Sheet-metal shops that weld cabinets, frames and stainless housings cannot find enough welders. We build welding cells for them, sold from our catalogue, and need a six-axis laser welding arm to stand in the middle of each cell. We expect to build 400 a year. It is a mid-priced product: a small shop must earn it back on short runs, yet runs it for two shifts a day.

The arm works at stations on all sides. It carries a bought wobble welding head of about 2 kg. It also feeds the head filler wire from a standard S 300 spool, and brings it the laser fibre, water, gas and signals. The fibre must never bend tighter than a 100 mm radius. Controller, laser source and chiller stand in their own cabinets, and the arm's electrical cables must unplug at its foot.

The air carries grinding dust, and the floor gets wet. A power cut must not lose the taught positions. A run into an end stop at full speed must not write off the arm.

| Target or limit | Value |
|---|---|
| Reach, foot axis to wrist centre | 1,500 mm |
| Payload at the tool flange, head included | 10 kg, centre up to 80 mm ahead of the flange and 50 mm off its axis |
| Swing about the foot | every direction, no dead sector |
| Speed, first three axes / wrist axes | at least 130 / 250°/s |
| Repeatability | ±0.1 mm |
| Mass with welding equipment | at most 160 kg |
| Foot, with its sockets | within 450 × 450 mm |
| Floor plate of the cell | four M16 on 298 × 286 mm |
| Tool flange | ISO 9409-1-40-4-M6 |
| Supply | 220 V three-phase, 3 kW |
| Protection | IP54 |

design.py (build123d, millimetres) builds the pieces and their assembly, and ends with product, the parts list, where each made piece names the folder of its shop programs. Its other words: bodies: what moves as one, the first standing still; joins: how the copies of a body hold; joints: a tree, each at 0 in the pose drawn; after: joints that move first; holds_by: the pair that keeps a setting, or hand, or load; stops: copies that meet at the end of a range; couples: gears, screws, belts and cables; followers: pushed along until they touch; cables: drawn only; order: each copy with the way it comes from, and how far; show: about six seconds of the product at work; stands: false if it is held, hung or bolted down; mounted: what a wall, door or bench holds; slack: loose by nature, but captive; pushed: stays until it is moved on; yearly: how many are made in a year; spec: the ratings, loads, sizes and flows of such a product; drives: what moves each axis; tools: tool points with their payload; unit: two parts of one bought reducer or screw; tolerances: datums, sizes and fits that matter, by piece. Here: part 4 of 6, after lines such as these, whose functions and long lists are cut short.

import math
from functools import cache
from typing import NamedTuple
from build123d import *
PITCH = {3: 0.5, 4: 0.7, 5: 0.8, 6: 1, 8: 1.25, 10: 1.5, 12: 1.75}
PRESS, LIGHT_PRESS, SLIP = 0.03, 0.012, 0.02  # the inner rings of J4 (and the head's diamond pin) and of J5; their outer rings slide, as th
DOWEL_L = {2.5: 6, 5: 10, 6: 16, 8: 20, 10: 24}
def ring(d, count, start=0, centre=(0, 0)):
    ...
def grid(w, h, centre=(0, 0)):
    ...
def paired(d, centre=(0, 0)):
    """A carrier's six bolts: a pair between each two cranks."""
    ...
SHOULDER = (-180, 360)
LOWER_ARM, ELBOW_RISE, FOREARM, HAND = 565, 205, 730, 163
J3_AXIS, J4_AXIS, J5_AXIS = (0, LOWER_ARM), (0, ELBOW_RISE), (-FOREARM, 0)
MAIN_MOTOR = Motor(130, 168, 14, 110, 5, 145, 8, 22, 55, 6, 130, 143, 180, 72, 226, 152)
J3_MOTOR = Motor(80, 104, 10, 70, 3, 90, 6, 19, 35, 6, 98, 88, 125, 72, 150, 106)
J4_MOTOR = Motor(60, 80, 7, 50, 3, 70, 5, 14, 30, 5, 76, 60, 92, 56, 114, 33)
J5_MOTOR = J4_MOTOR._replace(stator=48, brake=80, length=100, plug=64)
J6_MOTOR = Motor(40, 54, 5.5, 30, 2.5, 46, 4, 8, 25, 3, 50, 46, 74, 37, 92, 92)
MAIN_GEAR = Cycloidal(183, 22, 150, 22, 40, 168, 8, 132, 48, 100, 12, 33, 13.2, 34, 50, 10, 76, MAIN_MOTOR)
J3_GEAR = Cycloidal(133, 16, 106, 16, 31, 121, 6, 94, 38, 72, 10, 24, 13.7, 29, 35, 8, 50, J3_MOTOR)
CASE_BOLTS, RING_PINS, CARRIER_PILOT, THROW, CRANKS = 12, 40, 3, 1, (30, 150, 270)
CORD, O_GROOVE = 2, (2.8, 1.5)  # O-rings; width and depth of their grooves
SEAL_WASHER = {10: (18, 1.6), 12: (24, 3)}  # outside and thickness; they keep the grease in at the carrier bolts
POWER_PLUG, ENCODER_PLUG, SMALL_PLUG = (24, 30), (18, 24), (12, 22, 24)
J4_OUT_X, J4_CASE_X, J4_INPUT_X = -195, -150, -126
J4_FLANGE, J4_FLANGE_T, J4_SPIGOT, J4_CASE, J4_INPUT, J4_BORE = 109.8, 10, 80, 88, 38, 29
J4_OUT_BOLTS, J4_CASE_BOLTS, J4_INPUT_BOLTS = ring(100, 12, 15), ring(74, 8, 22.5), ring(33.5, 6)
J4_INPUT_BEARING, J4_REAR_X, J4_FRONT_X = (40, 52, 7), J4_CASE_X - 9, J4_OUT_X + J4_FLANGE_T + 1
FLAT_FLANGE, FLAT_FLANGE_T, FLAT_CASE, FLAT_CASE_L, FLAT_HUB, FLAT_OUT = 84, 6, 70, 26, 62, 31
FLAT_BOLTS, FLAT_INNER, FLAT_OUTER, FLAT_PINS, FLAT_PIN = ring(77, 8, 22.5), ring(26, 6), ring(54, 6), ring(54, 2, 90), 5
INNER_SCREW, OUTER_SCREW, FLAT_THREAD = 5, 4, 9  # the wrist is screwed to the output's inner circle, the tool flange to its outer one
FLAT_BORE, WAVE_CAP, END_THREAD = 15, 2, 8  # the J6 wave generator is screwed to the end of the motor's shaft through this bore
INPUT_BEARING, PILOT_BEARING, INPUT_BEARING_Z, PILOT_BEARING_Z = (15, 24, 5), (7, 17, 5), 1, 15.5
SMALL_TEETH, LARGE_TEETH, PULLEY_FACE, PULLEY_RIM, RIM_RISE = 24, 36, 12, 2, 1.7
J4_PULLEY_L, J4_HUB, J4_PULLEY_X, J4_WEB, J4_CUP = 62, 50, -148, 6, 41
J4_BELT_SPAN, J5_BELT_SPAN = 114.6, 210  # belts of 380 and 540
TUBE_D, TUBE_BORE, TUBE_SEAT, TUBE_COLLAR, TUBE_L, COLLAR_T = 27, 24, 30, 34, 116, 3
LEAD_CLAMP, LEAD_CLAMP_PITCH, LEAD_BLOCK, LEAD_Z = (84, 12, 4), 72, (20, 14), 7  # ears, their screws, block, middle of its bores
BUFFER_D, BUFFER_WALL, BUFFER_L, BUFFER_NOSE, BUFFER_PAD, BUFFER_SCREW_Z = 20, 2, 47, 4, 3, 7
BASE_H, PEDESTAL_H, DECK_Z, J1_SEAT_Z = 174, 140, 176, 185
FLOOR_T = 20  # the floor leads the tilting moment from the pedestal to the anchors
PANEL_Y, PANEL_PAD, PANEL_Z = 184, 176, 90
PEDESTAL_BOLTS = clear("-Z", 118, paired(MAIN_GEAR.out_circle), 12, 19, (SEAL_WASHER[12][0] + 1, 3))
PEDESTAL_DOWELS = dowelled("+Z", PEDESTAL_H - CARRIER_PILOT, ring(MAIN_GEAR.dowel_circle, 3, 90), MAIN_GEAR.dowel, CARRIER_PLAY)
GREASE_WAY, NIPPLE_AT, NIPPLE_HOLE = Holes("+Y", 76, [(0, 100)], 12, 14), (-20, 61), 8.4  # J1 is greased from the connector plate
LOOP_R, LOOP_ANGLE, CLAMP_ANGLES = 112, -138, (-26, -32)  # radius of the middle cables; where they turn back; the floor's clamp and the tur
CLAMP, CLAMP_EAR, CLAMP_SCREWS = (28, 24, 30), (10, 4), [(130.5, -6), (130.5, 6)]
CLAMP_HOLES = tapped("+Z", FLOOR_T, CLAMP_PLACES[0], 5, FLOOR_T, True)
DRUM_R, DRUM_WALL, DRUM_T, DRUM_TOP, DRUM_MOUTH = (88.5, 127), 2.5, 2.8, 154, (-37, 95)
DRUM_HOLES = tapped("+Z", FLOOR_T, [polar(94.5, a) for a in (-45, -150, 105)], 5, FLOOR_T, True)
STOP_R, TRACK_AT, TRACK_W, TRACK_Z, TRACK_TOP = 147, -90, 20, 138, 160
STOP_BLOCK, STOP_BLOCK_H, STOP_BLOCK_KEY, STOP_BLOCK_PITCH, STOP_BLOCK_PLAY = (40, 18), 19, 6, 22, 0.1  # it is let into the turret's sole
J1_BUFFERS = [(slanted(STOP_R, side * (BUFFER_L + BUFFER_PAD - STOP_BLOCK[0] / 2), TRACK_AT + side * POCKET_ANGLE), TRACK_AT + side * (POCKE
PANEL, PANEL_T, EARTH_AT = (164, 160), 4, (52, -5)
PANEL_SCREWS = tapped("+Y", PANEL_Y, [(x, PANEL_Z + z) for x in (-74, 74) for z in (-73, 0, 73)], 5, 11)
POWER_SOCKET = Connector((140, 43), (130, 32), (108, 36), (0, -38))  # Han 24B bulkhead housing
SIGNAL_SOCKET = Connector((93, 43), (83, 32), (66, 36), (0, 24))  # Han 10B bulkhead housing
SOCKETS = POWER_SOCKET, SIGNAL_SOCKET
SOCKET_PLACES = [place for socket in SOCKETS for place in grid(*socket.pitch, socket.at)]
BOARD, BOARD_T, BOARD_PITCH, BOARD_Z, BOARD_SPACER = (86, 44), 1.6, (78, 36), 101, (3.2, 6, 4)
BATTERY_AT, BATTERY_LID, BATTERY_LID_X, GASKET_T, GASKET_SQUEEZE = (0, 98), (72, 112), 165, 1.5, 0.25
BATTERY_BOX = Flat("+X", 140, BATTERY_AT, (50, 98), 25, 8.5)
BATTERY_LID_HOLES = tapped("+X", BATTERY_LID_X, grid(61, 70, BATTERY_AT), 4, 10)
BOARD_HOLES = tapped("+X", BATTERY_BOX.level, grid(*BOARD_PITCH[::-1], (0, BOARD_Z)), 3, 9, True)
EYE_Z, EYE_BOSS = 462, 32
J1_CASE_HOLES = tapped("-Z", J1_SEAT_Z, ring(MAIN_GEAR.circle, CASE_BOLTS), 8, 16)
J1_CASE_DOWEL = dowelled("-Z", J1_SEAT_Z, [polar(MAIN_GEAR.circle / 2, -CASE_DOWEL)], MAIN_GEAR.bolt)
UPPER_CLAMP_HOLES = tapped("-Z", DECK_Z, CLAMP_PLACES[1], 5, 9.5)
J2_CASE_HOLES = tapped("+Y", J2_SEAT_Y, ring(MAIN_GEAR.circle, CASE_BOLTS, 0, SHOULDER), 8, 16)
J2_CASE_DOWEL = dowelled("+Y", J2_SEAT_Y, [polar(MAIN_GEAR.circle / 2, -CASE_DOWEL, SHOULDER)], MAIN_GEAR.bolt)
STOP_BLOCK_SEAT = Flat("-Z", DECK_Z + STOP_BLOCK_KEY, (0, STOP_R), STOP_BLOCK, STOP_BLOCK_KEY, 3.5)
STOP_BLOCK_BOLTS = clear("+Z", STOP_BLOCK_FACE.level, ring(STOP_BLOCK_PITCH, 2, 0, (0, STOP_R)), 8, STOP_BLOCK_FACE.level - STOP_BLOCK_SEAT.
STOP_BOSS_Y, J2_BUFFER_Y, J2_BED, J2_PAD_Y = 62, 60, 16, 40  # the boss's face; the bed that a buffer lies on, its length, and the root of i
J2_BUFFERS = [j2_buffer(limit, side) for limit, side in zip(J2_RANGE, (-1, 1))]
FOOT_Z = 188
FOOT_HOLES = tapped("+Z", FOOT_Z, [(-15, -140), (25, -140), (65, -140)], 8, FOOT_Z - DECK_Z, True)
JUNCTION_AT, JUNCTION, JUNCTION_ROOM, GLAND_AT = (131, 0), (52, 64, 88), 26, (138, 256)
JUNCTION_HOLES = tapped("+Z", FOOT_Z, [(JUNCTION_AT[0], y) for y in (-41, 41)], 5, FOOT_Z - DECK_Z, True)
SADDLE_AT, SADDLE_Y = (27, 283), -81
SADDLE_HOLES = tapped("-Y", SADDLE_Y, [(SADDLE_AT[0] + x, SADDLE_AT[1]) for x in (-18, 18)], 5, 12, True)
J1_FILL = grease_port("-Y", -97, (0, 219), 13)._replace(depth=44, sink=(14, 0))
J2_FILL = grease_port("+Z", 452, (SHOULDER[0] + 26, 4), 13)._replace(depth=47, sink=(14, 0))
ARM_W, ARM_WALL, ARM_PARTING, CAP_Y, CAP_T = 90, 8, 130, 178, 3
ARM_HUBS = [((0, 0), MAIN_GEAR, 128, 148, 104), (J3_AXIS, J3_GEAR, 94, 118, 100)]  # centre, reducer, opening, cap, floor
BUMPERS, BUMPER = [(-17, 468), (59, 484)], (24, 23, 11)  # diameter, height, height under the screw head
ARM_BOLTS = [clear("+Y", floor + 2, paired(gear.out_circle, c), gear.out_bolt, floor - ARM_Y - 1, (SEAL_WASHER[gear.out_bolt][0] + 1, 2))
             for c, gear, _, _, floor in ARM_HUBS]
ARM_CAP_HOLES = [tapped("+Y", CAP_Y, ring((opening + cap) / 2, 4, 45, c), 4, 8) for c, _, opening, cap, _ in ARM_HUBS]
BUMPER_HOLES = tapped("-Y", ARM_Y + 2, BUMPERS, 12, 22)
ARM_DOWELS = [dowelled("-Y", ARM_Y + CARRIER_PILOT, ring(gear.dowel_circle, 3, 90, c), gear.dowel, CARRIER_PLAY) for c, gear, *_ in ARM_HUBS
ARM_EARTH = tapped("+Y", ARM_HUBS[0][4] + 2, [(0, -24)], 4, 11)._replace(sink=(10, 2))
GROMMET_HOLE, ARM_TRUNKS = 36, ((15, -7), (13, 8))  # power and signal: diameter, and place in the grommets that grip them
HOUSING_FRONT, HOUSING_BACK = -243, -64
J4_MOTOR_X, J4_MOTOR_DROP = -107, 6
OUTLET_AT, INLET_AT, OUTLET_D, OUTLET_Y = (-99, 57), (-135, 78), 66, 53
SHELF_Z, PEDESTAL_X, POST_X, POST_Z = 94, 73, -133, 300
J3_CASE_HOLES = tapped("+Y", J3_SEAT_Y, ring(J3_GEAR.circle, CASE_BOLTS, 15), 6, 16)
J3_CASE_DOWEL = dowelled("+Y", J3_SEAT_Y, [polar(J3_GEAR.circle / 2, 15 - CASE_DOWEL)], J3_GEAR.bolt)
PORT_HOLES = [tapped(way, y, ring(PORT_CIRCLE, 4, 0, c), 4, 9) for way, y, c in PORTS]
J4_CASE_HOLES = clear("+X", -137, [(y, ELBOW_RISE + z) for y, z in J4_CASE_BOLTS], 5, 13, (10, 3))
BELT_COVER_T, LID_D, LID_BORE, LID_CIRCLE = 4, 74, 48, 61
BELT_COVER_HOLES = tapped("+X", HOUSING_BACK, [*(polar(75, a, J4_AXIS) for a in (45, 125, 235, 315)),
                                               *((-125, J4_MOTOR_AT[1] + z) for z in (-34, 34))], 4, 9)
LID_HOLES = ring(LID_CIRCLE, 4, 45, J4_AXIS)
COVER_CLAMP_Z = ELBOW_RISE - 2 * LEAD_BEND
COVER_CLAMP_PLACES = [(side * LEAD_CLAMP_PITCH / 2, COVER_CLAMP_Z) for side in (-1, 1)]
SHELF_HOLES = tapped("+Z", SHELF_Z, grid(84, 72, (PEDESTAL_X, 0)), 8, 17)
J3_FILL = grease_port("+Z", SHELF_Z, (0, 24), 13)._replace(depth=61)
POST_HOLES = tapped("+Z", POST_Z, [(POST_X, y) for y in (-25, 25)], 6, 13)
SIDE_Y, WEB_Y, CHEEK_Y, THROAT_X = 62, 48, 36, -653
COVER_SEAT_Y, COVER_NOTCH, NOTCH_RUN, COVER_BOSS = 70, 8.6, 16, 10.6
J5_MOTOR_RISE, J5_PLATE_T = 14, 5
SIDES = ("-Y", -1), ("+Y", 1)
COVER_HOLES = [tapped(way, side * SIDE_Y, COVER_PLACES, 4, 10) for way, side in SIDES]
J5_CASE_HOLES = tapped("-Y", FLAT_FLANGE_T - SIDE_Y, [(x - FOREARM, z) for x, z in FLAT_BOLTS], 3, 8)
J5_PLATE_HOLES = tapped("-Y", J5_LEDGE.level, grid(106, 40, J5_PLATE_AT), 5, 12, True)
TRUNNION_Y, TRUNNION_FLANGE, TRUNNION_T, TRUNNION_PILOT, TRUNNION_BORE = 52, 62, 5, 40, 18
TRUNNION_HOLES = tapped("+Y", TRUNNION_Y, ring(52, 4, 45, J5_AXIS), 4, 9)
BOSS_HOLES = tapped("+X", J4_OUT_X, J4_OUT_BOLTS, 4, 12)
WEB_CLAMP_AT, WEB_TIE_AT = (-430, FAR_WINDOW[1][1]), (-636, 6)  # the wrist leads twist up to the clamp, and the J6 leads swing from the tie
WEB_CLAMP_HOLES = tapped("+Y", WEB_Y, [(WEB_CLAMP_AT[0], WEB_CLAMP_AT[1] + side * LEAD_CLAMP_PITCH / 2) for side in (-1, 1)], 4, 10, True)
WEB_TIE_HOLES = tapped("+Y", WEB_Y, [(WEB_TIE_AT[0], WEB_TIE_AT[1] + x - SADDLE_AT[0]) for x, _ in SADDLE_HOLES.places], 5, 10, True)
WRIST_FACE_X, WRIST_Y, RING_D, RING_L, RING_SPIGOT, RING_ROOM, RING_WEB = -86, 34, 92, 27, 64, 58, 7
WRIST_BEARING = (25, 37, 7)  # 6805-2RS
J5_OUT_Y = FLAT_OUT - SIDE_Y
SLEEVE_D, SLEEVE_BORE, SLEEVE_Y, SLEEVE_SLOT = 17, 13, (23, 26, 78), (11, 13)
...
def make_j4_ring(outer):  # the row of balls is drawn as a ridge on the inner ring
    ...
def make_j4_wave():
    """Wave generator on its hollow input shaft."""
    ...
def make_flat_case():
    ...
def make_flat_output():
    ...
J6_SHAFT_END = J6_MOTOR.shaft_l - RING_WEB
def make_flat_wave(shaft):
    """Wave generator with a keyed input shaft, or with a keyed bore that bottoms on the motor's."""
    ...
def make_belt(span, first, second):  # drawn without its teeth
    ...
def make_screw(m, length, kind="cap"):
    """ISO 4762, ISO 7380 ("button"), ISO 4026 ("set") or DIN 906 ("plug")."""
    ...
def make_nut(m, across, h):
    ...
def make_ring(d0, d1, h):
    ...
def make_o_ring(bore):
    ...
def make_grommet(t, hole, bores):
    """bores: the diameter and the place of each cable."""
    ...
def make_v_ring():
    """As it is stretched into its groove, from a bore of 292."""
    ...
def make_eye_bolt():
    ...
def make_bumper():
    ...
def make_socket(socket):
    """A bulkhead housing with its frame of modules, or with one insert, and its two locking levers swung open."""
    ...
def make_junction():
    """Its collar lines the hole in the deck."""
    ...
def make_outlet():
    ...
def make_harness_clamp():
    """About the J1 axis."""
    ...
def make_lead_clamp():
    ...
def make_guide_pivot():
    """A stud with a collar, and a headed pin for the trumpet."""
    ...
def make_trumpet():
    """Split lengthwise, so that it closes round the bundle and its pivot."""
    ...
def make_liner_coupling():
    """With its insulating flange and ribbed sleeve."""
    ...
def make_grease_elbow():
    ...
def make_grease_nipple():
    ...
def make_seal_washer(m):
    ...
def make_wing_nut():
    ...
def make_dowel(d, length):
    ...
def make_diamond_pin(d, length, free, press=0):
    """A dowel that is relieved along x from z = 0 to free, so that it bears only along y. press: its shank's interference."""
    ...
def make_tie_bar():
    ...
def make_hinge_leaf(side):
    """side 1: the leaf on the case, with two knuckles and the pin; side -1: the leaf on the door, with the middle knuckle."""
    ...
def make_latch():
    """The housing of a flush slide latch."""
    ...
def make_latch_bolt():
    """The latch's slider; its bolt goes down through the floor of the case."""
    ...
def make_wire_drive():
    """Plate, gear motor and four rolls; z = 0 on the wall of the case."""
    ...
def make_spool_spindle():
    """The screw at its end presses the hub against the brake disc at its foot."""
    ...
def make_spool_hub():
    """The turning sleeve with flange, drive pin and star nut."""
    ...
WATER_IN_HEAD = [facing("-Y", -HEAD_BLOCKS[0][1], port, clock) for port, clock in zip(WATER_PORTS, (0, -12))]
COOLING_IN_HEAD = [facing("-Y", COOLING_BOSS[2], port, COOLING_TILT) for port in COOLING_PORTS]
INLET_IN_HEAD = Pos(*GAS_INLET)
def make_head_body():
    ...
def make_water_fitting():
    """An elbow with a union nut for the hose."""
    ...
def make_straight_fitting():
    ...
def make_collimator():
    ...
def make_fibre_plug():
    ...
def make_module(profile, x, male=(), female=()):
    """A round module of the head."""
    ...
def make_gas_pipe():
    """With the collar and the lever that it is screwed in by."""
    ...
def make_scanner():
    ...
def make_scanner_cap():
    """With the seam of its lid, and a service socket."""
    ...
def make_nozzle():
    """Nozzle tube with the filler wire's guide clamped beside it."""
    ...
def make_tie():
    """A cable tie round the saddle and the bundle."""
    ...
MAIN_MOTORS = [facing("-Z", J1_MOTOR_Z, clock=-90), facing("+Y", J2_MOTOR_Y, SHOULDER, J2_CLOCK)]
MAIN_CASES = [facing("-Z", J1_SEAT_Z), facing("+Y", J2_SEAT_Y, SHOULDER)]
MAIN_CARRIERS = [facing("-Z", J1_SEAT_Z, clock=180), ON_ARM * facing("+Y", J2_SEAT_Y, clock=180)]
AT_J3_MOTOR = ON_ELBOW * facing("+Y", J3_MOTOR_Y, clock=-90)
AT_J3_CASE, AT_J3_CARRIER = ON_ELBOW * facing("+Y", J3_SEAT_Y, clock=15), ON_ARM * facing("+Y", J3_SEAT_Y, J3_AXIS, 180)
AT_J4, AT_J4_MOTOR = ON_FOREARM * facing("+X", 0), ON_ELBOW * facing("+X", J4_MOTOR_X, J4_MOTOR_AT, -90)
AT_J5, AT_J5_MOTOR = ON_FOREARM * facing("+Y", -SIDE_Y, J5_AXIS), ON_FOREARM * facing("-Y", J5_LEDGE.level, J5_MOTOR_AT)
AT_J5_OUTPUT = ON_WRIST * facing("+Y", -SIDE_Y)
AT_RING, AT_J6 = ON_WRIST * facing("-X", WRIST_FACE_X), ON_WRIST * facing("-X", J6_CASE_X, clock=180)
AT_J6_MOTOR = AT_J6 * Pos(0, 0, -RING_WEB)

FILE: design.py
AT_FLANGE, AT_ADAPTER = ON_WRIST * facing("-X", FLANGE_L - HAND, clock=180), ON_WRIST * facing("-X", -HAND, clock=180)
AT_TRUNNION = ON_FOREARM * facing("+Y", TRUNNION_Y, J5_AXIS)
AT_J4_PULLEY = AT_J4 * Pos(0, 0, J4_PULLEY_X)
PULLEYS = [AT_J4_MOTOR * Pos(0, 0, J4_PULLEY_X + J4_PULLEY_L + 3 - J4_MOTOR_X) * Rot(180, 0, 0), AT_J5_MOTOR * Pos(0, 0, J5_MOTOR.shaft_l - PULLEY_FACE), AT_J5 * Pos(0, 0, -PULLEY_L - 2)]
AT_J4_BELT = ON_ELBOW * facing("+X", J4_PULLEY_X + J4_RIM_Z + PULLEY_RIM + 1.5, J4_AXIS, 180 + math.degrees(math.asin(J4_MOTOR_DROP / J4_BELT_SPAN)))
AT_J5_BELT = ON_FOREARM * facing("-Y", -SIDE_Y - PULLEY_RIM - 2.5, J5_AXIS, math.degrees(math.asin(J5_MOTOR_RISE / J5_BELT_SPAN)))
AT_PANEL = facing("+Y", PANEL_Y, (0, PANEL_Z), 180)
AT_SOCKETS, AT_BOARD = [AT_PANEL * Pos(*socket.at, PANEL_T) for socket in SOCKETS], facing("+X", BATTERY_BOX.level + BOARD_SPACER[2], (0, BOARD_Z), -90)
AT_CLAMPS = [facing(way, z, clock=angle) for (way, z), angle in zip((("+Z", FLOOR_T), ("-Z", DECK_Z)), CLAMP_ANGLES)]
AT_DOG, AT_BATTERY_LID = facing("+Z", TRACK_Z, clock=TRACK_AT), facing("+X", BATTERY_LID_X + GASKET_T - GASKET_SQUEEZE)
AT_BUFFERS = [facing(way, bed + BUFFER_R, seat, angle) * Rot(0, 90, 0)
              for way, bed, seats in (("+Z", TRACK_Z, J1_BUFFERS), ("+Y", J2_BUFFER_Y, J2_BUFFERS)) for seat, angle in seats]
AT_ARM_EARTH = ON_ARM * facing("+Y", ARM_EARTH.level - ARM_EARTH.sink[1], ARM_EARTH.places[0])
AT_TUBE = AT_J4 * Pos(0, 0, J4_OUT_X - 3 - COLLAR_T)
LEAD_CLAMPS = [ON_ELBOW * facing("-X", HOUSING_BACK, (0, COVER_CLAMP_Z)), ON_FOREARM * facing("-Y", WEB_Y + LEAD_CLAMP[2], WEB_CLAMP_AT, 90)]
AT_SLEEVE, AT_PIVOT = ON_WRIST * facing("+Y", 0), facing("+Y", GUIDE_BACK + WELD_NUT[2], BUNDLE_AT[::2])
AT_EARTH, AT_NIPPLE = AT_PANEL * facing("-Z", 0, EARTH_AT), AT_PANEL * Pos(*NIPPLE_AT)
AT_GREASE_ELBOW = facing("-Z", PEDESTAL_BOLTS.level)
AT_CAPS = [ON_ARM * facing("+Y", CAP_Y, centre) for centre, *_ in ARM_HUBS] + [ON_ELBOW * facing("+Y", OUTLET_Y, INLET_AT, 45)]
AT_OUTLET, AT_JUNCTION = ON_ELBOW * facing("-Y", -OUTLET_Y, OUTLET_AT), Pos(*JUNCTION_AT, FOOT_Z)
AT_SPLITTER = Pos(*SPLITTER_AT) * Rot(0, SPLITTER_TILT, 0)
AT_POST = ON_ELBOW * Pos(POST_X, 0, POST_Z)
AT_SADDLE, AT_TRAY = AT_POST * Pos(0, 0, PLATE_T + POST_L), ON_ELBOW * Pos(0, 0, TRAY_Z)
AT_DRIVE, AT_HUB = ON_ELBOW * facing("-Y", FAR_Y - FEEDER_T, DRIVE_AT), facing("-Y", SPOOL_Y, SPOOL_AT)
HINGES, AT_LATCH = [ON_ELBOW * Pos(x, HINGE_Y, FEEDER_Z[1]) for x in HINGE_X], ON_ELBOW * facing("-Y", -FAR_Y, LATCH_AT)
COUPLINGS = [ON_GUIDE * Pos(*LINER_AT), ON_ELBOW * facing("+X", FEEDER_X[1], (0, WIRE_Z))]
AT_LINER_OUTLET = ON_ELBOW * facing("-X", FEEDER_X[0], (0, WIRE_Z))
AT_BUNDLE, AT_GAS = Pos(*BUNDLE_AT) * Rot(0, 90 - GUIDE_ANGLE, 0), ON_HEAD * GAS_IN_HEAD
MAIN_INPUTS = [at * Pos(0, 0, MAIN_GEAR.motor_gap) for at in MAIN_MOTORS]
AT_J3_INPUT = AT_J3_MOTOR * Pos(0, 0, J3_GEAR.motor_gap)
J6_PLUG = facing("-Z", -J6_MOTOR.length, (0, 0)) * Pos(11, 0, 0)


def on(frame, holes, lift=0):
    """The places of the screws for holes, lifted by what they clamp."""
    return [frame * facing(holes.way, holes.level, place) * Pos(0, 0, lift) for place in holes.places]


def over(frame, way, level, places):
    return [frame * facing(way, level, place) for place in places]


def lifted(places, *levels):
    return [place * Pos(0, 0, level) for place in places for level in levels]


def motor_bolts(at, m):
    return over(at, "-Z", -m.flange, ring(m.circle, 4, 45))


def input_set(at, g):
    return [at * facing("+Y", g.motor.shaft / 2 + round((g.socket - g.motor.shaft) / 2), (0, set_screw_z(g)))]


def bolt_seats(frame, holes):
    return on(frame, holes, -holes.sink[1])


def dowels(*groups):
    """groups: (frame, reamed holes); half of each dowel stands out."""
    sizes = [max(d for d in DOWEL_L if d <= holes.d) for _, holes in groups]
    return [place * make_dowel(d, DOWEL_L[d]) for d, (frame, holes) in zip(sizes, groups) for place in on(frame, holes, -DOWEL_L[d] / 2)]


def case_pin(frame, holes, centre):
    """The diamond pin of a reducer's case, relieved toward the pilot."""
    (u, v), length = holes.places[0], DOWEL_L[holes.d]
    clock = math.degrees(math.atan2(v - centre[1], u - centre[0]))
    return frame * facing(holes.way, holes.level, (u, v), clock) * Pos(0, 0, -length / 2) * make_diamond_pin(holes.d, length, length / 2)


CARRIER_SEATS = bolt_seats(WORLD, PEDESTAL_BOLTS), bolt_seats(ON_ARM, ARM_BOLTS[0]), bolt_seats(ON_ARM, ARM_BOLTS[1])
J4_MOTOR_SEATS = motor_bolts(AT_J4_MOTOR, J4_MOTOR)
BUFFER_SEATS = [seat for at in AT_BUFFERS for seat in bolt_seats(at, BUFFER_HOLE)]
BRACES = [place for way, side in SIDES for place in over(AT_TRAY, way, side * TRAY_W / 2, BRACE_PLACES)]
# Carrier, case and stop block bolts and the J5 output screws are class 12.9: M12 to 110 N m, M10 to 65 N m, M8 to 32 N m, M6 to 14 N m, M5 to 9 N m.
# Every screw, nut and set screw goes in with medium threadlocker
# name: body, thread, length, head, places
SCREWS = {
    "J1 carrier bolt": ("base", 12, 35, "cap", lifted(CARRIER_SEATS[0], SEAL_WASHER[12][1])),
    "Panel screw": ("base", 5, 12, "cap", on(WORLD, PANEL_SCREWS, PANEL_T)),
    "Socket screw": ("base", 4, 10, "cap", over(AT_PANEL, "+Z", PANEL_T + 4, SOCKET_PLACES)),
    "Board screw": ("base", 3, 12, "cap", over(AT_BOARD, "+Z", BOARD_T, grid(*BOARD_PITCH))),
    "Clamp screw": ("base", 5, 12, "cap", on(WORLD, CLAMP_HOLES, CLAMP_EAR[1])),
    "Loop guide screw": ("base", 5, 12, "button", on(WORLD, DRUM_HOLES, DRUM_T)),
    "Battery lid screw": ("base", 4, 12, "button", over(AT_BATTERY_LID, "+Z", CAP_T, BATTERY_LID_HOLES.places)),
    "J1 buffer screw": ("base", 4, 30, "button", BUFFER_SEATS[:2]),
    "Earth screw": ("base", 4, 5, "cap", over(AT_EARTH, "+Z", 1, [(0, 0)])),
    "J1 case bolt": ("turret", 8, 35, "cap", on(WORLD, J1_CASE_HOLES, MAIN_GEAR.flange_t)),
    "J2 case bolt": ("turret", 8, 35, "cap", on(WORLD, J2_CASE_HOLES, MAIN_GEAR.flange_t)),
    "Stop block bolt": ("turret", 8, 20, "cap", on(WORLD, STOP_BLOCK_BOLTS)),
    "J2 buffer screw": ("turret", 4, 30, "button", BUFFER_SEATS[2:]),
    "Upper clamp screw": ("turret", 5, 12, "cap", on(WORLD, UPPER_CLAMP_HOLES, CLAMP_EAR[1])),
    "J1 motor bolt": ("turret", 8, 25, "cap", motor_bolts(MAIN_MOTORS[0], MAIN_MOTOR)),
    "J2 motor bolt": ("turret", 8, 25, "cap", motor_bolts(MAIN_MOTORS[1], MAIN_MOTOR)),
    "J1 fill plug": ("turret", 8, 8, "plug", on(WORLD, J1_FILL)),
    "J2 fill plug": ("turret", 8, 8, "plug", on(WORLD, J2_FILL)),
    "Junction screw": ("turret", 5, 16, "cap", on(WORLD, JUNCTION_HOLES, 4)),
    "Tie bar screw": ("turret", 5, 12, "cap", on(WORLD, SADDLE_HOLES, 4)),
    "Foot bolt": ("turret", 8, 30, "cap", on(WORLD, FOOT_HOLES, FOOT_BAR_T + STAND_T)),
    "Hub bolt": ("turret", 12, 40, "cap", over(WORLD, "+Y", GUIDE_BACK, [SPOOL_AT])),
    "Lock screw": ("turret", 6, 20, "cap", over(WORLD, "-Y", SPOOL_Y, [LOCK_AT])),
    "J1 gear set screw": ("J1 rotor", 5, 6, "set", input_set(MAIN_INPUTS[0], MAIN_GEAR)),
    "J2 gear set screw": ("J2 rotor", 5, 6, "set", input_set(MAIN_INPUTS[1], MAIN_GEAR)),
    "J3 gear set screw": ("J3 rotor", 5, 5, "set", input_set(AT_J3_INPUT, J3_GEAR)),
    "J2 carrier bolt": ("lower arm", 12, 35, "cap", lifted(CARRIER_SEATS[1], SEAL_WASHER[12][1])),
    "J3 carrier bolt": ("lower arm", J3_GEAR.out_bolt, 25, "cap", lifted(CARRIER_SEATS[2], SEAL_WASHER[J3_GEAR.out_bolt][1])),
    "Arm drain plug": ("lower arm", 8, 8, "plug", [ON_ARM * facing("+Y", floor + 2, centre) for centre, *_, floor in ARM_HUBS]),
    "Arm cap screw": ("lower arm", 4, 10, "cap", on(ON_ARM, ARM_CAP_HOLES[0], CAP_T) + on(ON_ARM, ARM_CAP_HOLES[1], CAP_T)),
    "Bumper screw": ("lower arm", 12, 30, "cap", on(ON_ARM, BUMPER_HOLES, BUMPER[2])),
    "Arm earth screw": ("lower arm", 4, 8, "cap", lifted([AT_ARM_EARTH], 1)),
    "J3 case bolt": ("elbow", 6, 30, "cap", on(ON_ELBOW, J3_CASE_HOLES, J3_GEAR.flange_t)),
    "J3 motor bolt": ("elbow", 6, 20, "cap", motor_bolts(AT_J3_MOTOR, J3_MOTOR)),
    "J3 fill plug": ("elbow", 8, 8, "plug", on(ON_ELBOW, J3_FILL)),
    "Outlet screw": ("elbow", 4, 12, "cap", on(ON_ELBOW, PORT_HOLES[0], 4)),
    "Inlet screw": ("elbow", 4, 10, "cap", on(ON_ELBOW, PORT_HOLES[1], CAP_T)),
    "J4 case screw": ("elbow", 5, 20, "cap", on(ON_ELBOW, J4_CASE_HOLES, -J4_CASE_HOLES.sink[1])),
    "J4 motor screw": ("elbow", 4, 16, "cap", lifted(J4_MOTOR_SEATS, 0.8)),
    "Belt cover screw": ("elbow", 4, 10, "button", on(ON_ELBOW, BELT_COVER_HOLES, BELT_COVER_T)),
    "Lid screw": ("elbow", 4, 8, "button", over(ON_ELBOW, "+X", HOUSING_BACK + BELT_COVER_T + CAP_T, LID_HOLES)),
    "Cover clamp screw": ("elbow", 4, 8, "cap", over(ON_ELBOW, "-X", HOUSING_BACK - LEAD_CLAMP[2], COVER_CLAMP_PLACES)),
    "Post screw": ("elbow", 6, 16, "cap", on(ON_ELBOW, POST_HOLES, PLATE_T)),
    "Pedestal bolt": ("elbow", 8, 20, "cap", on(ON_ELBOW, SHELF_HOLES, PLATE_T + PEDESTAL_WASHER[2])),
    "Tray bolt": ("elbow", 6, 25, "cap", over(AT_TRAY, "+Z", TRAY_T, TRAY_BOLTS)),
    "Lower mount screw": ("elbow", 6, 10, "cap", over(AT_TRAY, "-Z", 0, FEEDER_FEET)),
    "Brace screw": ("elbow", 6, BRACE_L, "button", lifted(BRACES, BRACE_L - (TRAY_W - FOOT_D) / 2 + FEEDER_FEET[0][1])),
    "Upper mount screw": ("elbow", 6, 10, "button", over(ON_ELBOW, "+Z", FEEDER_Z[0] + FEEDER_T, FEEDER_FEET)),
    "Case hinge screw": ("elbow", 4, 8, "button", over(ON_ELBOW, "+Z", FEEDER_Z[1] + 4, CASE_NUTS)),
    "Door hinge screw": ("door", 4, 8, "button", over(ON_ELBOW, "+Z", FEEDER_Z[1] + 4, DOOR_NUTS)),
    "Drive screw": ("elbow", 5, 10, "button", over(ON_ELBOW, "+Y", FAR_Y, DRIVE_BOLTS)),
    "J4 motor set screw": ("J4 rotor", 4, 8, "set", on(PULLEYS[0], PULLEY_SET, J4_MOTOR.shaft / 2 + 8 - PULLEY_SET.level)),
    "J5 motor set screw": ("J5 rotor", 4, 8, "set", on(PULLEYS[1], PULLEY_SET, J4_MOTOR.shaft / 2 + 8 - PULLEY_SET.level)),
    "J5 input set screw": ("J5 input", 4, 8, "set", on(PULLEYS[2], PULLEY_SET, J4_MOTOR.shaft / 2 + 8 - PULLEY_SET.level)),
    "J4 pulley screw": ("J4 input", 3, 12, "cap", on(AT_J4_PULLEY, J4_PULLEY_BOLTS)),

    "J4 output screw": ("forearm", 4, 20, "cap", on(ON_FOREARM, BOSS_HOLES, J4_FLANGE_T)),
    "J5 case screw": ("forearm", 3, 12, "cap", on(ON_FOREARM, J5_CASE_HOLES, FLAT_FLANGE_T)),
    "J5 motor screw": ("forearm", 5, 12, "cap", motor_bolts(AT_J5_MOTOR, J5_MOTOR)),
    "Motor plate screw": ("forearm", 5, 16, "cap", on(ON_FOREARM, J5_PLATE_HOLES, J5_PLATE_T)),
    "Trunnion screw": ("forearm", 4, 12, "cap", on(ON_FOREARM, TRUNNION_HOLES, TRUNNION_T)),
    "Web clamp screw": ("forearm", 4, 12, "cap", on(ON_FOREARM, WEB_CLAMP_HOLES, LEAD_CLAMP[2])),
    "Web tie screw": ("forearm", 5, 12, "cap", on(ON_FOREARM, WEB_TIE_HOLES, 4)),
    "Near cover screw": ("forearm", 4, 16, "cap", on(ON_FOREARM, COVER_HOLES[0], COVER_SEAT_Y - SIDE_Y)),
    "Far cover screw": ("forearm", 4, 16, "cap", on(ON_FOREARM, COVER_HOLES[1], COVER_SEAT_Y - SIDE_Y)),
    "J5 output screw": ("wrist", INNER_SCREW, 12, "cap", over(ON_WRIST, "+Y", J5_OUT_Y + WRIST_BOLTS.depth, FLAT_INNER)),
    "J6 case screw": ("wrist", 3, 35, "cap", over(AT_J6, "+Z", FLAT_FLANGE_T, FLAT_BOLTS)),
    "J6 motor screw": ("wrist", 4, 12, "cap", motor_bolts(AT_J6_MOTOR, J6_MOTOR)),
    "J6 end screw": ("J6 rotor", 3, 8, "cap", lifted([AT_J6], J6_SHAFT_END + WAVE_CAP)),
    "J6 output screw": ("flange", OUTER_SCREW, 16, "cap", on(AT_FLANGE, FLANGE_SCREWS, -FLANGE_SCREWS.sink[1])),
    "Tool screw": ("flange", 6, 40, "cap", on(AT_FLANGE, FLANGE_HOLES, ADAPTER_T + BRACKET_T)),
    "Head screw": ("flange", 6, 20, "cap", bolt_seats(ON_HEAD, MOUNT_BOLTS)),
    "Head cover screw": ("flange", 3, 6, "button", [ON_HEAD * facing("-Y", y, (x, z)) for x, y, z in HEAD_SCREWS]),
    "Drawer screw": ("flange", 3, 6, "button", on(ON_HEAD, DRAWER_SCREWS)),
}


def screws(name):
    _, m, length, kind, places = SCREWS[name]
    return [place * make_screw(m, length, kind) for place in places]


def each(places, piece, inside=WORLD):
    return [place * inside * piece for place in places]


def discs(carriers, g):
    return [at * Pos(side * THROW, 0, level) * make_disc(g) for at in carriers for side, level in zip((1, -1), layers(g)[1:3])]


def cranks(carriers, g):
    return [at * Pos(*place) * make_crank(g) for at in carriers for place in crank_places(g)]


def screw_head(d):
    return turned((0, 0), (d / 2, 0), (d / 2, d / 2, d / 6), (0, d / 2))


def tie_screws(motors, m):
    return [at * place * screw_head(6 if m.square > J4_MOTOR.square else 4) for at in motors for place in tie_places(m)]


if __name__ == "__main__":
    assembly = Compound(children=[
        WORLD * make_base(),  # Base-1
        *each(AT_CLAMPS, make_harness_clamp()),  # Harness clamp
        WORLD * make_loop_guide(),  # Loop guide-1
        AT_DOG * make_stop_dog(),  # Stop dog-1
        Pos(*STOP_BLOCK_SEAT.centre, STOP_BLOCK_SEAT.level - STOP_BLOCK_H) * make_stop_block(),  # Stop block-1
        *each(AT_BUFFERS, make_buffer()),  # Buffer
        *each(lifted(AT_BUFFERS, BUFFER_L), make_ring(0, BUFFER_D - 1, BUFFER_PAD)),  # Buffer pad
        WORLD * make_v_ring(),  # V-ring-1
        *dowels((WORLD, PEDESTAL_DOWELS), (ON_ARM, ARM_DOWELS[0])),  # Main carrier dowel
        *dowels((ON_ARM, ARM_DOWELS[1])),  # J3 carrier dowel
        case_pin(WORLD, J1_CASE_DOWEL, (0, 0)),  # Main case dowel-1
        case_pin(WORLD, J2_CASE_DOWEL, SHOULDER),  # Main case dowel-2
        case_pin(ON_ELBOW, J3_CASE_DOWEL, (0, 0)),  # J3 case dowel-1
        *each(CARRIER_SEATS[0] + CARRIER_SEATS[1], make_seal_washer(12)),  # Main seal washer
        *each(CARRIER_SEATS[2], make_seal_washer(J3_GEAR.out_bolt)),  # J3 seal washer
        AT_GREASE_ELBOW * make_grease_elbow(),  # Grease elbow-1
        AT_NIPPLE * make_grease_nipple(),  # Grease nipple-1
        AT_NIPPLE * Pos(0, 0, PANEL_T) * make_nut(8, 13, 4),  # Nipple nut-1
        AT_PANEL * make_connector_plate(),  # Connector plate-1
        AT_SOCKETS[0] * make_socket(POWER_SOCKET),  # Socket-1
        AT_SOCKETS[1] * make_socket(SIGNAL_SOCKET),  # Signal socket-1
        *each([AT_EARTH, AT_ARM_EARTH], make_ring(4.3, 9, 1)),  # Earth lug
        *each(on(WORLD, BOARD_HOLES), make_ring(*BOARD_SPACER)),  # Board spacer
        AT_BOARD * make_battery_board(),  # Battery board-1
        AT_BATTERY_LID * Pos(0, 0, -GASKET_T) * make_battery_gasket(),  # Battery gasket-1
        AT_BATTERY_LID * make_battery_lid(),  # Battery lid-1
        WORLD * make_turret(),  # Turret-1
        *each(MAIN_CASES, make_gear_case(MAIN_GEAR)),  # Main reducer case
        *each(lifted(MAIN_CASES, layers(MAIN_GEAR)[0], layers(MAIN_GEAR)[3]), make_main_bearing(MAIN_GEAR)),  # Main reducer bearing
        *each(MAIN_CASES, make_lip_seal(MAIN_GEAR)),  # Main reducer lip seal
        *each(MAIN_CARRIERS, make_carrier(MAIN_GEAR)),  # Main reducer carrier
        *discs(MAIN_CARRIERS, MAIN_GEAR),  # Main reducer disc
        *cranks(MAIN_CARRIERS, MAIN_GEAR),  # Main reducer crank
        *each(MAIN_INPUTS, make_input_gear(MAIN_GEAR)),  # Main input gear
        *each(lifted(MAIN_CASES, -8), make_o_ring(MAIN_GEAR.pilot - 3)),  # Main case O-ring
        *each(lifted(MAIN_CARRIERS, MAIN_GEAR.out - 0.5), make_o_ring(MAIN_GEAR.carrier - 8)),  # Main carrier O-ring
        *each(lifted(MAIN_MOTORS, -0.5), make_o_ring(MAIN_MOTOR.spigot + 2)),  # Main motor O-ring
        *each(MAIN_MOTORS, make_stator(MAIN_MOTOR)),  # Main motor stator
        *each(MAIN_MOTORS, make_rotor(MAIN_MOTOR)),  # Main motor rotor
        *each(MAIN_MOTORS, make_brake(MAIN_MOTOR)),  # Main motor brake
        *each(MAIN_MOTORS, make_encoder(MAIN_MOTOR)),  # Main motor encoder
        *each(MAIN_MOTORS, make_round_plug(POWER_PLUG), plug_place(MAIN_MOTOR, back=MAIN_MOTOR.plug + 6)),  # Main motor power plug
        *each(MAIN_MOTORS, make_round_plug(ENCODER_PLUG), plug_place(MAIN_MOTOR, MAIN_MOTOR.cap / 2, MAIN_MOTOR.length - 14)),  # Main motor encoder plug
        *tie_screws(MAIN_MOTORS, MAIN_MOTOR),  # Main motor tie screw
        facing("+Z", EYE_Z, (SHOULDER[0], 0)) * make_eye_bolt(),  # Eye bolt-1
        AT_JUNCTION * make_junction(),  # Harness junction-1
        AT_SPLITTER * turned((12, 0), (14, 0), (20, 22), (20, 32, 1), (18, 32), (18, 22)),  # Harness splitter-1
        *each([facing("-Y", SADDLE_Y, SADDLE_AT), ON_FOREARM * facing("+Y", WEB_Y, WEB_TIE_AT, 90)], make_tie_bar()),  # Tie bar
        Pos(0, 0, FOOT_Z) * make_foot_bar(),  # Foot bar-1
        WORLD * make_spool_bracket(),  # Spool bracket-1
        ON_GUIDE * make_guide_arm(),  # Guide arm-1
        AT_HUB * make_spool_hub(),  # Spool hub-1
        AT_HUB * make_spool_spindle(),  # Spool spindle-1
        facing("+Y", GUIDE_BACK, LOCK_AT) * make_nut(6, 10, 5.2),  # Lock nut-1
        COUPLINGS[0] * make_liner_coupling(),  # Liner coupling-1
        COUPLINGS[1] * turned((2, -14), (6, -14), (6, 0), (9, 0), (9, 6), (8, 7), (6, 70), (2, 70)),  # Feeder inlet-1
        AT_LINER_OUTLET * turned((2.5, -10), (5, -10), (5, 0), (7.5, 0), (7.5, 3), (4.5, 4), (4.5, 10), (2.5, 10)),  # Feeder outlet-1
        AT_LINER_OUTLET * Pos(0, 0, -FEEDER_T - 5) * make_nut(10, 16, 5),  # Outlet nut-1
        *[at * Pos(0, 0, -t - 6) * make_nut(12, 18, 6) for at, t in zip(COUPLINGS, (STAND_T, FEEDER_T))],  # Coupling nut
        AT_PIVOT * Pos(0, 0, -WELD_NUT[2]) * make_nut(*WELD_NUT),  # Weld nut-1
        AT_PIVOT * make_guide_pivot(),  # Bundle pivot-1
        AT_BUNDLE * make_trumpet(),  # Bundle trumpet-1
        ON_ARM * make_lower_arm(),  # Lower arm-1
        AT_CAPS[0] * make_shoulder_cap(),  # Shoulder cap-1
        AT_CAPS[1] * make_elbow_cap(),  # Elbow cap-1
        AT_CAPS[2] * make_inlet_cap(),  # Inlet cap-1
        *each(AT_CAPS, make_grommet(CAP_T, GROMMET_HOLE + 0.4, ARM_TRUNKS)),  # Grommet
        *each(on(ON_ARM, BUMPER_HOLES), make_bumper()),  # Bumper
        ON_ELBOW * make_elbow_housing(),  # Elbow housing-1
        AT_J3_CASE * make_gear_case(J3_GEAR),  # J3 reducer case-1
        *each(lifted([AT_J3_CASE], layers(J3_GEAR)[0], layers(J3_GEAR)[3]), make_main_bearing(J3_GEAR)),  # J3 reducer bearing
        AT_J3_CASE * make_lip_seal(J3_GEAR),  # J3 reducer lip seal-1
        AT_J3_CARRIER * make_carrier(J3_GEAR),  # J3 reducer carrier-1
        *discs([AT_J3_CARRIER], J3_GEAR),  # J3 reducer disc
        *cranks([AT_J3_CARRIER], J3_GEAR),  # J3 reducer crank
        AT_J3_INPUT * make_input_gear(J3_GEAR),  # J3 input gear-1
        AT_J3_CASE * Pos(0, 0, -8) * make_o_ring(J3_GEAR.pilot - 3),  # J3 case O-ring-1
        AT_J3_CARRIER * Pos(0, 0, J3_GEAR.out - 0.5) * make_o_ring(J3_GEAR.carrier - 8),  # J3 carrier O-ring-1
        AT_J3_MOTOR * Pos(0, 0, -0.5) * make_o_ring(J3_MOTOR.spigot + 2),  # J3 motor O-ring-1
        AT_J3_MOTOR * make_stator(J3_MOTOR),  # J3 motor stator-1
        AT_J3_MOTOR * make_rotor(J3_MOTOR),  # J3 motor rotor-1
        AT_J3_MOTOR * make_brake(J3_MOTOR),  # J3 motor brake-1
        AT_J3_MOTOR * make_encoder(J3_MOTOR),  # J3 motor encoder-1
        AT_J3_MOTOR * plug_place(J3_MOTOR) * make_flat_plug((22, 26, 28)),  # J3 motor plug-1
        *tie_screws([AT_J3_MOTOR], J3_MOTOR),  # J3 motor tie screw
        AT_OUTLET * make_outlet(),  # Cable outlet-1
        AT_J4_MOTOR * make_stator(J4_MOTOR),  # J4 motor stator-1
        AT_J4_MOTOR * make_rotor(J4_MOTOR),  # J4 motor rotor-1
        AT_J4_MOTOR * make_brake(J4_MOTOR),  # J4 motor brake-1
        AT_J4_MOTOR * make_encoder(J4_MOTOR),  # J4 motor encoder-1
        AT_J4_MOTOR * plug_place(J4_MOTOR) * make_flat_plug((14, 22, 34)),  # J4 motor plug-1
        *tie_screws([AT_J4_MOTOR], J4_MOTOR),  # J4 motor tie screw
        *each(J4_MOTOR_SEATS, make_ring(4.3, 9, 0.8)),  # J4 motor washer
        *each(PULLEYS, make_pulley()),  # Pulley
        AT_J4_PULLEY * make_j4_pulley(),  # J4 pulley-1
        AT_J4_BELT * make_belt(J4_BELT_SPAN, LARGE_TEETH, SMALL_TEETH),  # J4 belt-1
        AT_J4 * make_j4_case(),  # J4 reducer case-1
        AT_J4 * make_j4_output(),  # J4 reducer output-1
        AT_J4 * make_j4_wave(),  # J4 wave generator-1
        *each(lifted([AT_J4], J4_REAR_X, J4_FRONT_X), make_ring(*J4_INPUT_BEARING)),  # J4 input bearing
        AT_TUBE * make_cable_tube(),  # Cable tube-1
        AT_TUBE * Pos(0, 0, TUBE_L) * make_lead_guard(),  # Lead guard-1
        *each(LEAD_CLAMPS, make_lead_clamp()),  # Lead clamp
        AT_J4 * Pos(0, 0, HOUSING_FRONT) * make_j4_ring(False),  # J4 bearing inner ring-1
        AT_J4 * Pos(0, 0, HOUSING_FRONT) * make_j4_ring(True),  # J4 bearing outer ring-1
        ON_ELBOW * facing("+X", HOUSING_BACK) * make_belt_cover(),  # Belt cover-1
        AT_J4 * Pos(0, 0, HOUSING_BACK + BELT_COVER_T) * make_tube_lid(),  # Tube lid-1
        AT_POST * make_post_foot(),  # Post foot-1
        AT_POST * Pos(0, 0, PLATE_T) * make_post(),  # Post-1
        AT_SADDLE * make_post_saddle(),  # Post saddle-1
        *[AT_SADDLE * Pos(x, 0, 0) * make_tie() for x in (-28, 28)],  # Cable tie
        ON_ELBOW * Pos(0, 0, SHELF_Z) * make_pedestal_foot(),  # Pedestal foot-1
        *each(on(ON_ELBOW, SHELF_HOLES, PLATE_T), make_ring(*PEDESTAL_WASHER)),  # Pedestal washer
        ON_ELBOW * Pos(PEDESTAL_X, 0, SHELF_Z + PLATE_T) * make_pedestal(),  # Pedestal-1
        AT_TRAY * Pos(0, 0, -PLATE_T) * make_pedestal_head(),  # Pedestal head-1
        AT_TRAY * make_tray(),  # Tray-1
        *each(over(AT_TRAY, "-Z", -PLATE_T, TRAY_BOLTS), make_wing_nut()),  # Tray nut
        *each(lifted(BRACES, -TRAY_T - 5.2), make_nut(6, 10, 5.2)),  # Brace nut
        *each(BRACES, make_nut(6, 10, 3.2)),  # Brace lock nut
        *each(over(AT_TRAY, "+Z", TRAY_T, FEEDER_FEET), drilled(turned((0, 0), (FOOT_D / 2, 0), (FOOT_D / 2, MOUNT_H), (0, MOUNT_H)), ([(0, 0)], 6, "+Z", 0, 10), ([(0, 0)], 6, "-Z", MOUNT_H, 10))),  # Feeder mount
        ON_ELBOW * make_feeder_case(),  # Feeder case-1
        ON_ELBOW * facing("+X", FEEDER_X[0]) * make_feeder_front(),  # Feeder front-1
        ON_ELBOW * facing("+X", FEEDER_X[1] - FEEDER_T) * make_feeder_back(),  # Feeder back-1
        ON_ELBOW * make_feeder_door(),  # Feeder door-1
        *each(over(ON_ELBOW, "-Z", FEEDER_Z[1] - FEEDER_T, CASE_NUTS + DOOR_NUTS), turned((2, -0.9), (CLINCH_HOLE / 2, -0.9), (CLINCH_HOLE / 2, 0), (3.95, 0), (3.95, 2), (2, 2))),  # Clinch nut
        *each(HINGES, make_hinge_leaf(1)),  # Case hinge leaf
        *each(HINGES, make_hinge_leaf(-1)),  # Door hinge leaf
        AT_LATCH * make_latch(),  # Door latch-1
        AT_LATCH * make_latch_bolt(),  # Latch bolt-1
        ON_ELBOW * facing("-Y", FAR_Y, FEEDER_EXIT) * make_grommet(FEEDER_T, EXIT_HOLE, [(5, 0)]),  # Feeder grommet-1
        AT_DRIVE * make_wire_drive(),  # Wire drive-1
        ON_FOREARM * make_forearm(),  # Forearm-1
        ON_FOREARM * make_near_cover(),  # Near cover-1
        ON_FOREARM * make_far_cover(),  # Far cover-1
        AT_J5_MOTOR * make_motor_plate(),  # Motor plate-1
        AT_J5_MOTOR * make_stator(J5_MOTOR),  # J5 motor stator-1
        AT_J5_MOTOR * make_rotor(J5_MOTOR),  # J5 motor rotor-1
        AT_J5_MOTOR * make_brake(J5_MOTOR),  # J5 motor brake-1
        AT_J5_MOTOR * make_encoder(J5_MOTOR),  # J5 motor encoder-1
        AT_J5_MOTOR * plug_place(J5_MOTOR) * make_flat_plug(),  # J5 motor plug-1
        AT_J5_BELT * make_belt(J5_BELT_SPAN, SMALL_TEETH, SMALL_TEETH),  # J5 belt-1
        *each([AT_J5, AT_J6], make_flat_case()),  # Wrist reducer case
        *each([AT_J5_OUTPUT, AT_J6], make_flat_output()),  # Wrist reducer output
        *dowels((ON_WRIST, WRIST_DOWELS)),  # J5 dowel
        *dowels((AT_FLANGE, FLANGE_PINS)),  # J6 dowel
        AT_J5 * make_flat_wave(True),  # J5 wave generator-1
        AT_J5 * Pos(0, 0, INPUT_BEARING_Z) * make_ring(*INPUT_BEARING),  # J5 input bearing-1
        AT_J5_OUTPUT * Pos(0, 0, PILOT_BEARING_Z) * make_ring(*PILOT_BEARING),  # J5 pilot bearing-1
        AT_J6 * make_flat_wave(False),  # J6 wave generator-1
        AT_TRUNNION * make_trunnion(),  # Trunnion-1
        AT_SLEEVE * make_lead_sleeve(),  # Lead sleeve-1
        *dowels((ON_WRIST, SLEEVE_DOWEL)),  # Sleeve dowel
        AT_SLEEVE * Pos(0, 0, SLEEVE_Y[1]) * make_ring(*SLEEVE_SPRING),  # Sleeve wave washer-1
        ON_WRIST * facing("-Y", WRIST_Y) * make_ring(WRIST_BEARING[0], 28.8, WRIST_BEARING[2]),  # J5 bearing inner ring-1
        ON_WRIST * facing("-Y", WRIST_Y) * make_ring(29.3, *WRIST_BEARING[1:]),  # J5 bearing outer ring-1
        ON_WRIST * make_wrist_body(),  # Wrist body-1

        AT_RING * make_j6_ring(),  # J6 ring-1
        AT_J6_MOTOR * make_stator(J6_MOTOR),  # J6 motor stator-1
        AT_J6_MOTOR * Pos(0, 0, -0.5) * make_o_ring(J6_MOTOR.spigot + 2),  # J6 motor O-ring-1
        AT_J6_MOTOR * make_rotor(J6_MOTOR),  # J6 motor rotor-1
        AT_J6_MOTOR * make_brake(J6_MOTOR),  # J6 motor brake-1
        AT_J6_MOTOR * make_encoder(J6_MOTOR),  # J6 motor encoder-1
        AT_J6_MOTOR * J6_PLUG * make_flat_plug((10, 10, 14)),  # J6 motor plug-1
        AT_FLANGE * make_tool_flange(),  # Tool flange-1
        AT_ADAPTER * facing("-Z", TOOL_PIN[1], DOWEL_AT, 90) * make_diamond_pin(DOWEL, *TOOL_PIN),  # Dowel-1
        AT_ADAPTER * make_adapter(),  # Adapter-1
        ON_WRIST * make_head_bracket(),  # Head bracket-1
        ON_HEAD * facing("+X", MOUNT_X - MOUNT_PIN[2], MOUNT_PINS[0]) * make_dowel(*MOUNT_PIN[:2]),  # Head dowel-1
        ON_HEAD * facing("+X", MOUNT_X - MOUNT_PIN[2], MOUNT_PINS[1], 90) * make_diamond_pin(*MOUNT_PIN, PRESS),  # Head diamond pin-1
        ON_HEAD * make_head_body(),  # Head body-1
        ON_HEAD * make_collimator(),  # Head collimator-1
        ON_HEAD * make_module(FIBRE_LOCK, FIBRE_X, female=[LOCK_THREAD, PLUG_THREAD]),  # Head fibre lock-1
        ON_HEAD * make_fibre_plug(),  # Head fibre plug-1
        ON_HEAD * make_scanner(),  # Head scanner-1
        ON_HEAD * make_scanner_cap(),  # Head scanner cap-1
        ON_HEAD * make_nozzle(),  # Head nozzle-1
        AT_GAS * make_gas_pipe(),  # Head gas pipe-1
        AT_GAS * turned(*GAS_TIP),  # Head gas tip-1
        AT_GAS * Pos(0, 0, GAS_PIPE[4][1]) * make_ring(*GAS_NUT),  # Head gas nut-1
        ON_HEAD * INLET_IN_HEAD * make_straight_fitting(),  # Head gas fitting-1
        *each([ON_HEAD * port for port in WATER_IN_HEAD + COOLING_IN_HEAD], make_water_fitting()),  # Head water fitting
        *screws("J1 carrier bolt"),  # J1 carrier bolt
        *screws("Panel screw"),  # Panel screw
        *screws("Socket screw"),  # Socket screw
        *screws("Board screw"),  # Board screw
        *screws("Clamp screw"),  # Clamp screw
        *screws("Loop guide screw"),  # Loop guide screw
        *screws("Battery lid screw"),  # Battery lid screw
        *screws("J1 buffer screw"),  # J1 buffer screw
        *screws("Earth screw"),  # Earth screw
        *screws("J1 case bolt"),  # J1 case bolt
        *screws("J2 case bolt"),  # J2 case bolt
        *screws("Stop block bolt"),  # Stop block bolt
        *screws("J2 buffer screw"),  # J2 buffer screw
        *screws("Upper clamp screw"),  # Upper clamp screw
        *screws("J1 motor bolt"),  # J1 motor bolt
        *screws("J2 motor bolt"),  # J2 motor bolt
        *screws("J1 fill plug"),  # J1 fill plug
        *screws("J2 fill plug"),  # J2 fill plug
        *screws("Junction screw"),  # Junction screw
        *screws("Tie bar screw"),  # Tie bar screw
        *screws("Foot bolt"),  # Foot bolt
        *screws("Hub bolt"),  # Hub bolt
        *screws("Lock screw"),  # Lock screw
        *screws("J1 gear set screw"),  # J1 gear set screw
        *screws("J2 gear set screw"),  # J2 gear set screw
        *screws("J3 gear set screw"),  # J3 gear set screw
        *screws("J2 carrier bolt"),  # J2 carrier bolt
        *screws("J3 carrier bolt"),  # J3 carrier bolt
        *screws("Arm drain plug"),  # Arm drain plug
        *screws("Arm cap screw"),  # Arm cap screw
        *screws("Bumper screw"),  # Bumper screw
        *screws("Arm earth screw"),  # Arm earth screw
        *screws("J3 case bolt"),  # J3 case bolt
        *screws("J3 motor bolt"),  # J3 motor bolt
        *screws("J3 fill plug"),  # J3 fill plug
        *screws("Outlet screw"),  # Outlet screw
        *screws("Inlet screw"),  # Inlet screw
        *screws("J4 case screw"),  # J4 case screw
        *screws("J4 motor screw"),  # J4 motor screw
        *screws("Belt cover screw"),  # Belt cover screw
        *screws("Lid screw"),  # Lid screw
        *screws("Cover clamp screw"),  # Cover clamp screw
        *screws("Post screw"),  # Post screw
        *screws("Pedestal bolt"),  # Pedestal bolt
        *screws("Tray bolt"),  # Tray bolt
        *screws("Lower mount screw"),  # Lower mount screw
        *screws("Brace screw"),  # Brace screw
        *screws("Upper mount screw"),  # Upper mount screw
        *screws("Case hinge screw"),  # Case hinge screw
        *screws("Door hinge screw"),  # Door hinge screw
        *screws("Drive screw"),  # Drive screw
        *screws("J4 motor set screw"),  # J4 motor set screw
        *screws("J5 motor set screw"),  # J5 motor set screw
        *screws("J5 input set screw"),  # J5 input set screw
        *screws("J4 pulley screw"),  # J4 pulley screw
        *screws("J4 output screw"),  # J4 output screw
        *screws("J5 case screw"),  # J5 case screw
        *screws("J5 motor screw"),  # J5 motor screw
        *screws("Motor plate screw"),  # Motor plate screw
        *screws("Trunnion screw"),  # Trunnion screw
        *screws("Web clamp screw"),  # Web clamp screw
        *screws("Web tie screw"),  # Web tie screw
        *screws("Near cover screw"),  # Near cover screw
        *screws("Far cover screw"),  # Far cover screw
        *screws("J5 output screw"),  # J5 output screw
        *screws("J6 case screw"),  # J6 case screw
        *screws("J6 motor screw"),  # J6 motor screw
        *screws("J6 end screw"),  # J6 end screw
        *screws("J6 output screw"),  # J6 output screw
        *screws("Tool screw"),  # Tool screw
        *screws("Head screw"),  # Head screw
        *screws("Head cover screw"),  # Head cover screw
        *screws("Drawer screw"),  # Drawer screw
    ])


# ================================================================ The product
def place_of(frame, *point):
    return [round(v, 3) for v in (frame * Pos(*point)).position]


def way_of(frame, *way):
    return [round(v, 6) for v in ((frame * Pos(*(way or (0, 0, 1)))).position - frame.position).normalized()]


def copies(name, count=1, first=1):
    return [f"{name}-{k}" for k in range(first, first + count)]


def ones(*names):
    return [f"{name}-1" for name in names]


def put(names, frame, *way, travel=400):
    return {"put": [names] if isinstance(names, str) else names, "from": way_of(frame, *way), "travel": travel}


def drive_in(name, travel=None, first=0, count=None):
    _, _, length, _, places = SCREWS[name]
    return put(copies(name, count or len(places), first + 1), places[first], travel=travel or length + 15)


def made(material, finish):
    return {"material": material, "finish": finish}


def bought(name, finish, grams=None, material="steel", **more):
    return {"bought": name, "finish": finish, "material": material, **({"grams": grams} if grams else {}), **more}


def threads(m, places, z0, z1, male=False, pitch=None, way="Z"):
    return [{"male": male, "d": m, "pitch": pitch or PITCH[m], "from": list(spot(way, z0, p)), "to": list(spot(way, z1, p))} for p in places]


def fine(male, *stubs, frame=WORLD):
    return [{"male": male, "d": d, "pitch": 1, "from": place_of(frame, x, 0, z0), "to": place_of(frame, x, 0, z1)} for d, x, z0, z1 in stubs]


BLACK, GREY, GREEN, SLATE = "#15161a paint", "#b4b7bd paint", "#8fd032 paint", "#33343d paint"
IRON, DUCTILE, CAST_ALU = "cast iron", "ductile iron", "aluminium A356"
ALU, C45, STEEL, SHEET, ACETAL = "aluminium 6061-T6", "steel C45", "mild steel S235", "steel DC01", "acetal (POM)"
SOFT_ALU, NBR, NYLON = "aluminium 6063-T6", "rubber NBR", "PA6"
MADE = {
    "Base": made(IRON, BLACK), "Turret": made(DUCTILE, BLACK), "Lower arm": made(CAST_ALU, GREY), "Elbow housing": made(CAST_ALU, GREY),
    "Forearm": made(CAST_ALU, GREY), "Near cover": made(CAST_ALU, GREEN), "Far cover": made(CAST_ALU, GREEN), "Wrist body": made(CAST_ALU, GREY),
    "Pulley": made(ALU, "aluminium"), "J4 pulley": made(ALU, "aluminium"), "Cable tube": made(C45, "blackened steel"),
    "Trunnion": made(C45, "blackened steel"), "J6 ring": made(ALU, BLACK), "Tool flange": made(C45, "blackened steel"),
    "Adapter": made(ALU, "aluminium"), "Head bracket": made(ALU, "aluminium"), "Connector plate": made(STEEL, "zinc steel"),
    "Battery board": made("FR4", "green plastic"), "Shoulder cap": made(STEEL, GREY), "Elbow cap": made(STEEL, GREY), "Inlet cap": made(STEEL, BLACK),
    "Belt cover": made(STEEL, GREY), "Tube lid": made(STEEL, BLACK), "Motor plate": made(STEEL, "zinc steel"),
    "Loop guide": made(NYLON, "black plastic"), "Stop dog": made(C45, "blackened steel"), "Stop block": made(C45, "blackened steel"),
    "Buffer": made(SOFT_ALU, "aluminium"), "Battery lid": made(STEEL, BLACK), "Battery gasket": made(NBR, "black rubber"),
    "Lead guard": made(ACETAL, "white plastic"), "Lead sleeve": made(ALU, "aluminium"),
    **{name: made(STEEL, SLATE) for name in ("Post foot", "Post", "Post saddle", "Pedestal foot", "Pedestal", "Pedestal head", "Foot bar", "Spool bracket", "Guide arm", "Tray")},
    **{name: made(SHEET, SLATE) for name in ("Feeder case", "Feeder front", "Feeder back", "Feeder door")},
}


def motor_pieces(name, rating, grams, m, frame_finish=BLACK):
    unit = f"AC servo motor 220 V {rating}, {m.square} flange, with 24 V brake, absolute encoder and thermal protector"
    plugs = [("power plug", 0.008, "nickel"), ("encoder plug", 0.004, "nickel")] if m is MAIN_MOTOR else [("plug", 0.012, "black plastic")]
    parts = [("stator", 0.55, frame_finish), ("rotor", 0.24, "steel"), ("brake", 0.16, BLACK), ("encoder", 0.035, "#24252b plastic"), *plugs]
    parts += [("tie screw", 0, "zinc steel")] * bool(tie_places(m))
    pieces = {f"{name} motor {part}": bought(unit, finish, round(share * grams, 1)) for part, share, finish in parts}
    if m is J6_MOTOR:
        pieces[f"{name} motor rotor"]["threads"] = threads(3, [(0, 0)], m.shaft_l, m.shaft_l - END_THREAD)
    return pieces


def diamond_pin(d, length):
    return bought(f"diamond locating pin {d} x {length}, hardened and ground", "steel")


def reducer_pieces(name, unit, grams, g):
    _, _, _, _, flange, _, _ = layers(g)
    return {f"{name} reducer case": bought(unit, "blackened steel", 0.33 * grams), f"{name} reducer bearing": bought(unit, "steel", 0.03 * grams),
            f"{name} reducer carrier": bought(unit, "steel", 0.33 * grams, threads=threads(g.out_bolt, paired(g.out_circle), g.out, flange + 1)),
            f"{name} reducer lip seal": bought(unit, "black rubber", material="rubber NBR"),
            f"{name} reducer disc": bought(unit, "steel", 0.09 * grams), f"{name} reducer crank": bought(unit, "steel", 0.022 * grams),
            f"{name} input gear": bought(unit, "steel", 0.034 * grams, threads=threads(5, [(0, set_screw_z(g))], g.socket / 2, g.motor.shaft / 2, way="Y")),
            f"{name} case dowel": diamond_pin(g.bolt, DOWEL_L[g.bolt]), f"{name} carrier dowel": {"bought": f"ISO2338 {g.dowel}x{DOWEL_L[g.dowel]}"},
            **{f"{name} {where} O-ring": {"bought": f"ORING {bore}x{CORD}", "material": "rubber NBR"}
               for where, bore in (("case", g.pilot - 3), ("carrier", g.carrier - 8), ("motor", g.motor.spigot + 2))}}


J4_UNIT = "hollow strain wave reducer size 25, 50:1, 39 N m, with crossed roller bearing and an input shaft in two sealed ball bearings"
FLAT_UNIT = "flat strain wave reducer size 20, 100:1, 28 N m, with crossed roller bearing; for J5 with an input shaft in two sealed ball bearings"
LASER_HEAD, BIG_BEARING = "wobble laser welding head 2 kW with QBH socket, wire guide and gas nozzle", "ball bearing 6822-2RS, 110 x 140 x 16"
SPOOL_HUB, BUNDLE_GUIDE = "wire spool hub for S 300 spools, with friction brake and star nut", "swivelling trumpet guide for a 30 mm hose package, M10"
BOUGHT = {
    **motor_pieces("Main", "1.5 kW 4.8 N m", 8200, MAIN_MOTOR), **motor_pieces("J3", "1 kW 3.2 N m", 3500, J3_MOTOR),
    **motor_pieces("J4", "400 W 1.27 N m", 1600, J4_MOTOR, "aluminium"), **motor_pieces("J5", "200 W 0.64 N m", 1150, J5_MOTOR, "aluminium"),
    **motor_pieces("J6", "100 W 0.32 N m", 600, J6_MOTOR, "aluminium"),
    **reducer_pieces("Main", "two-stage cycloidal reducer size 60, 161:1, 600 N m", 9000, MAIN_GEAR),
    **reducer_pieces("J3", "two-stage cycloidal reducer size 25, 101:1, 245 N m", 3800, J3_GEAR),
    "J4 reducer case": bought(J4_UNIT, "steel", 720, threads=threads(5, J4_CASE_BOLTS, J4_CASE_X, J4_CASE_X - 12)),
    "J4 reducer output": bought(J4_UNIT, "steel", 620), "J4 input bearing": bought(J4_UNIT, "steel", 33),
    "J4 wave generator": bought(J4_UNIT, "steel", 280, threads=threads(3, J4_INPUT_BOLTS, J4_INPUT_X, J4_INPUT_X - END_THREAD)),
    "Wrist reducer case": bought(FLAT_UNIT, "blackened steel", 300),
    "Wrist reducer output": bought(FLAT_UNIT, "blackened steel", 290, threads=threads(INNER_SCREW, FLAT_INNER, FLAT_OUT, FLAT_OUT - FLAT_THREAD)
                                   + threads(OUTER_SCREW, FLAT_OUTER, FLAT_OUT, FLAT_OUT - FLAT_THREAD)),
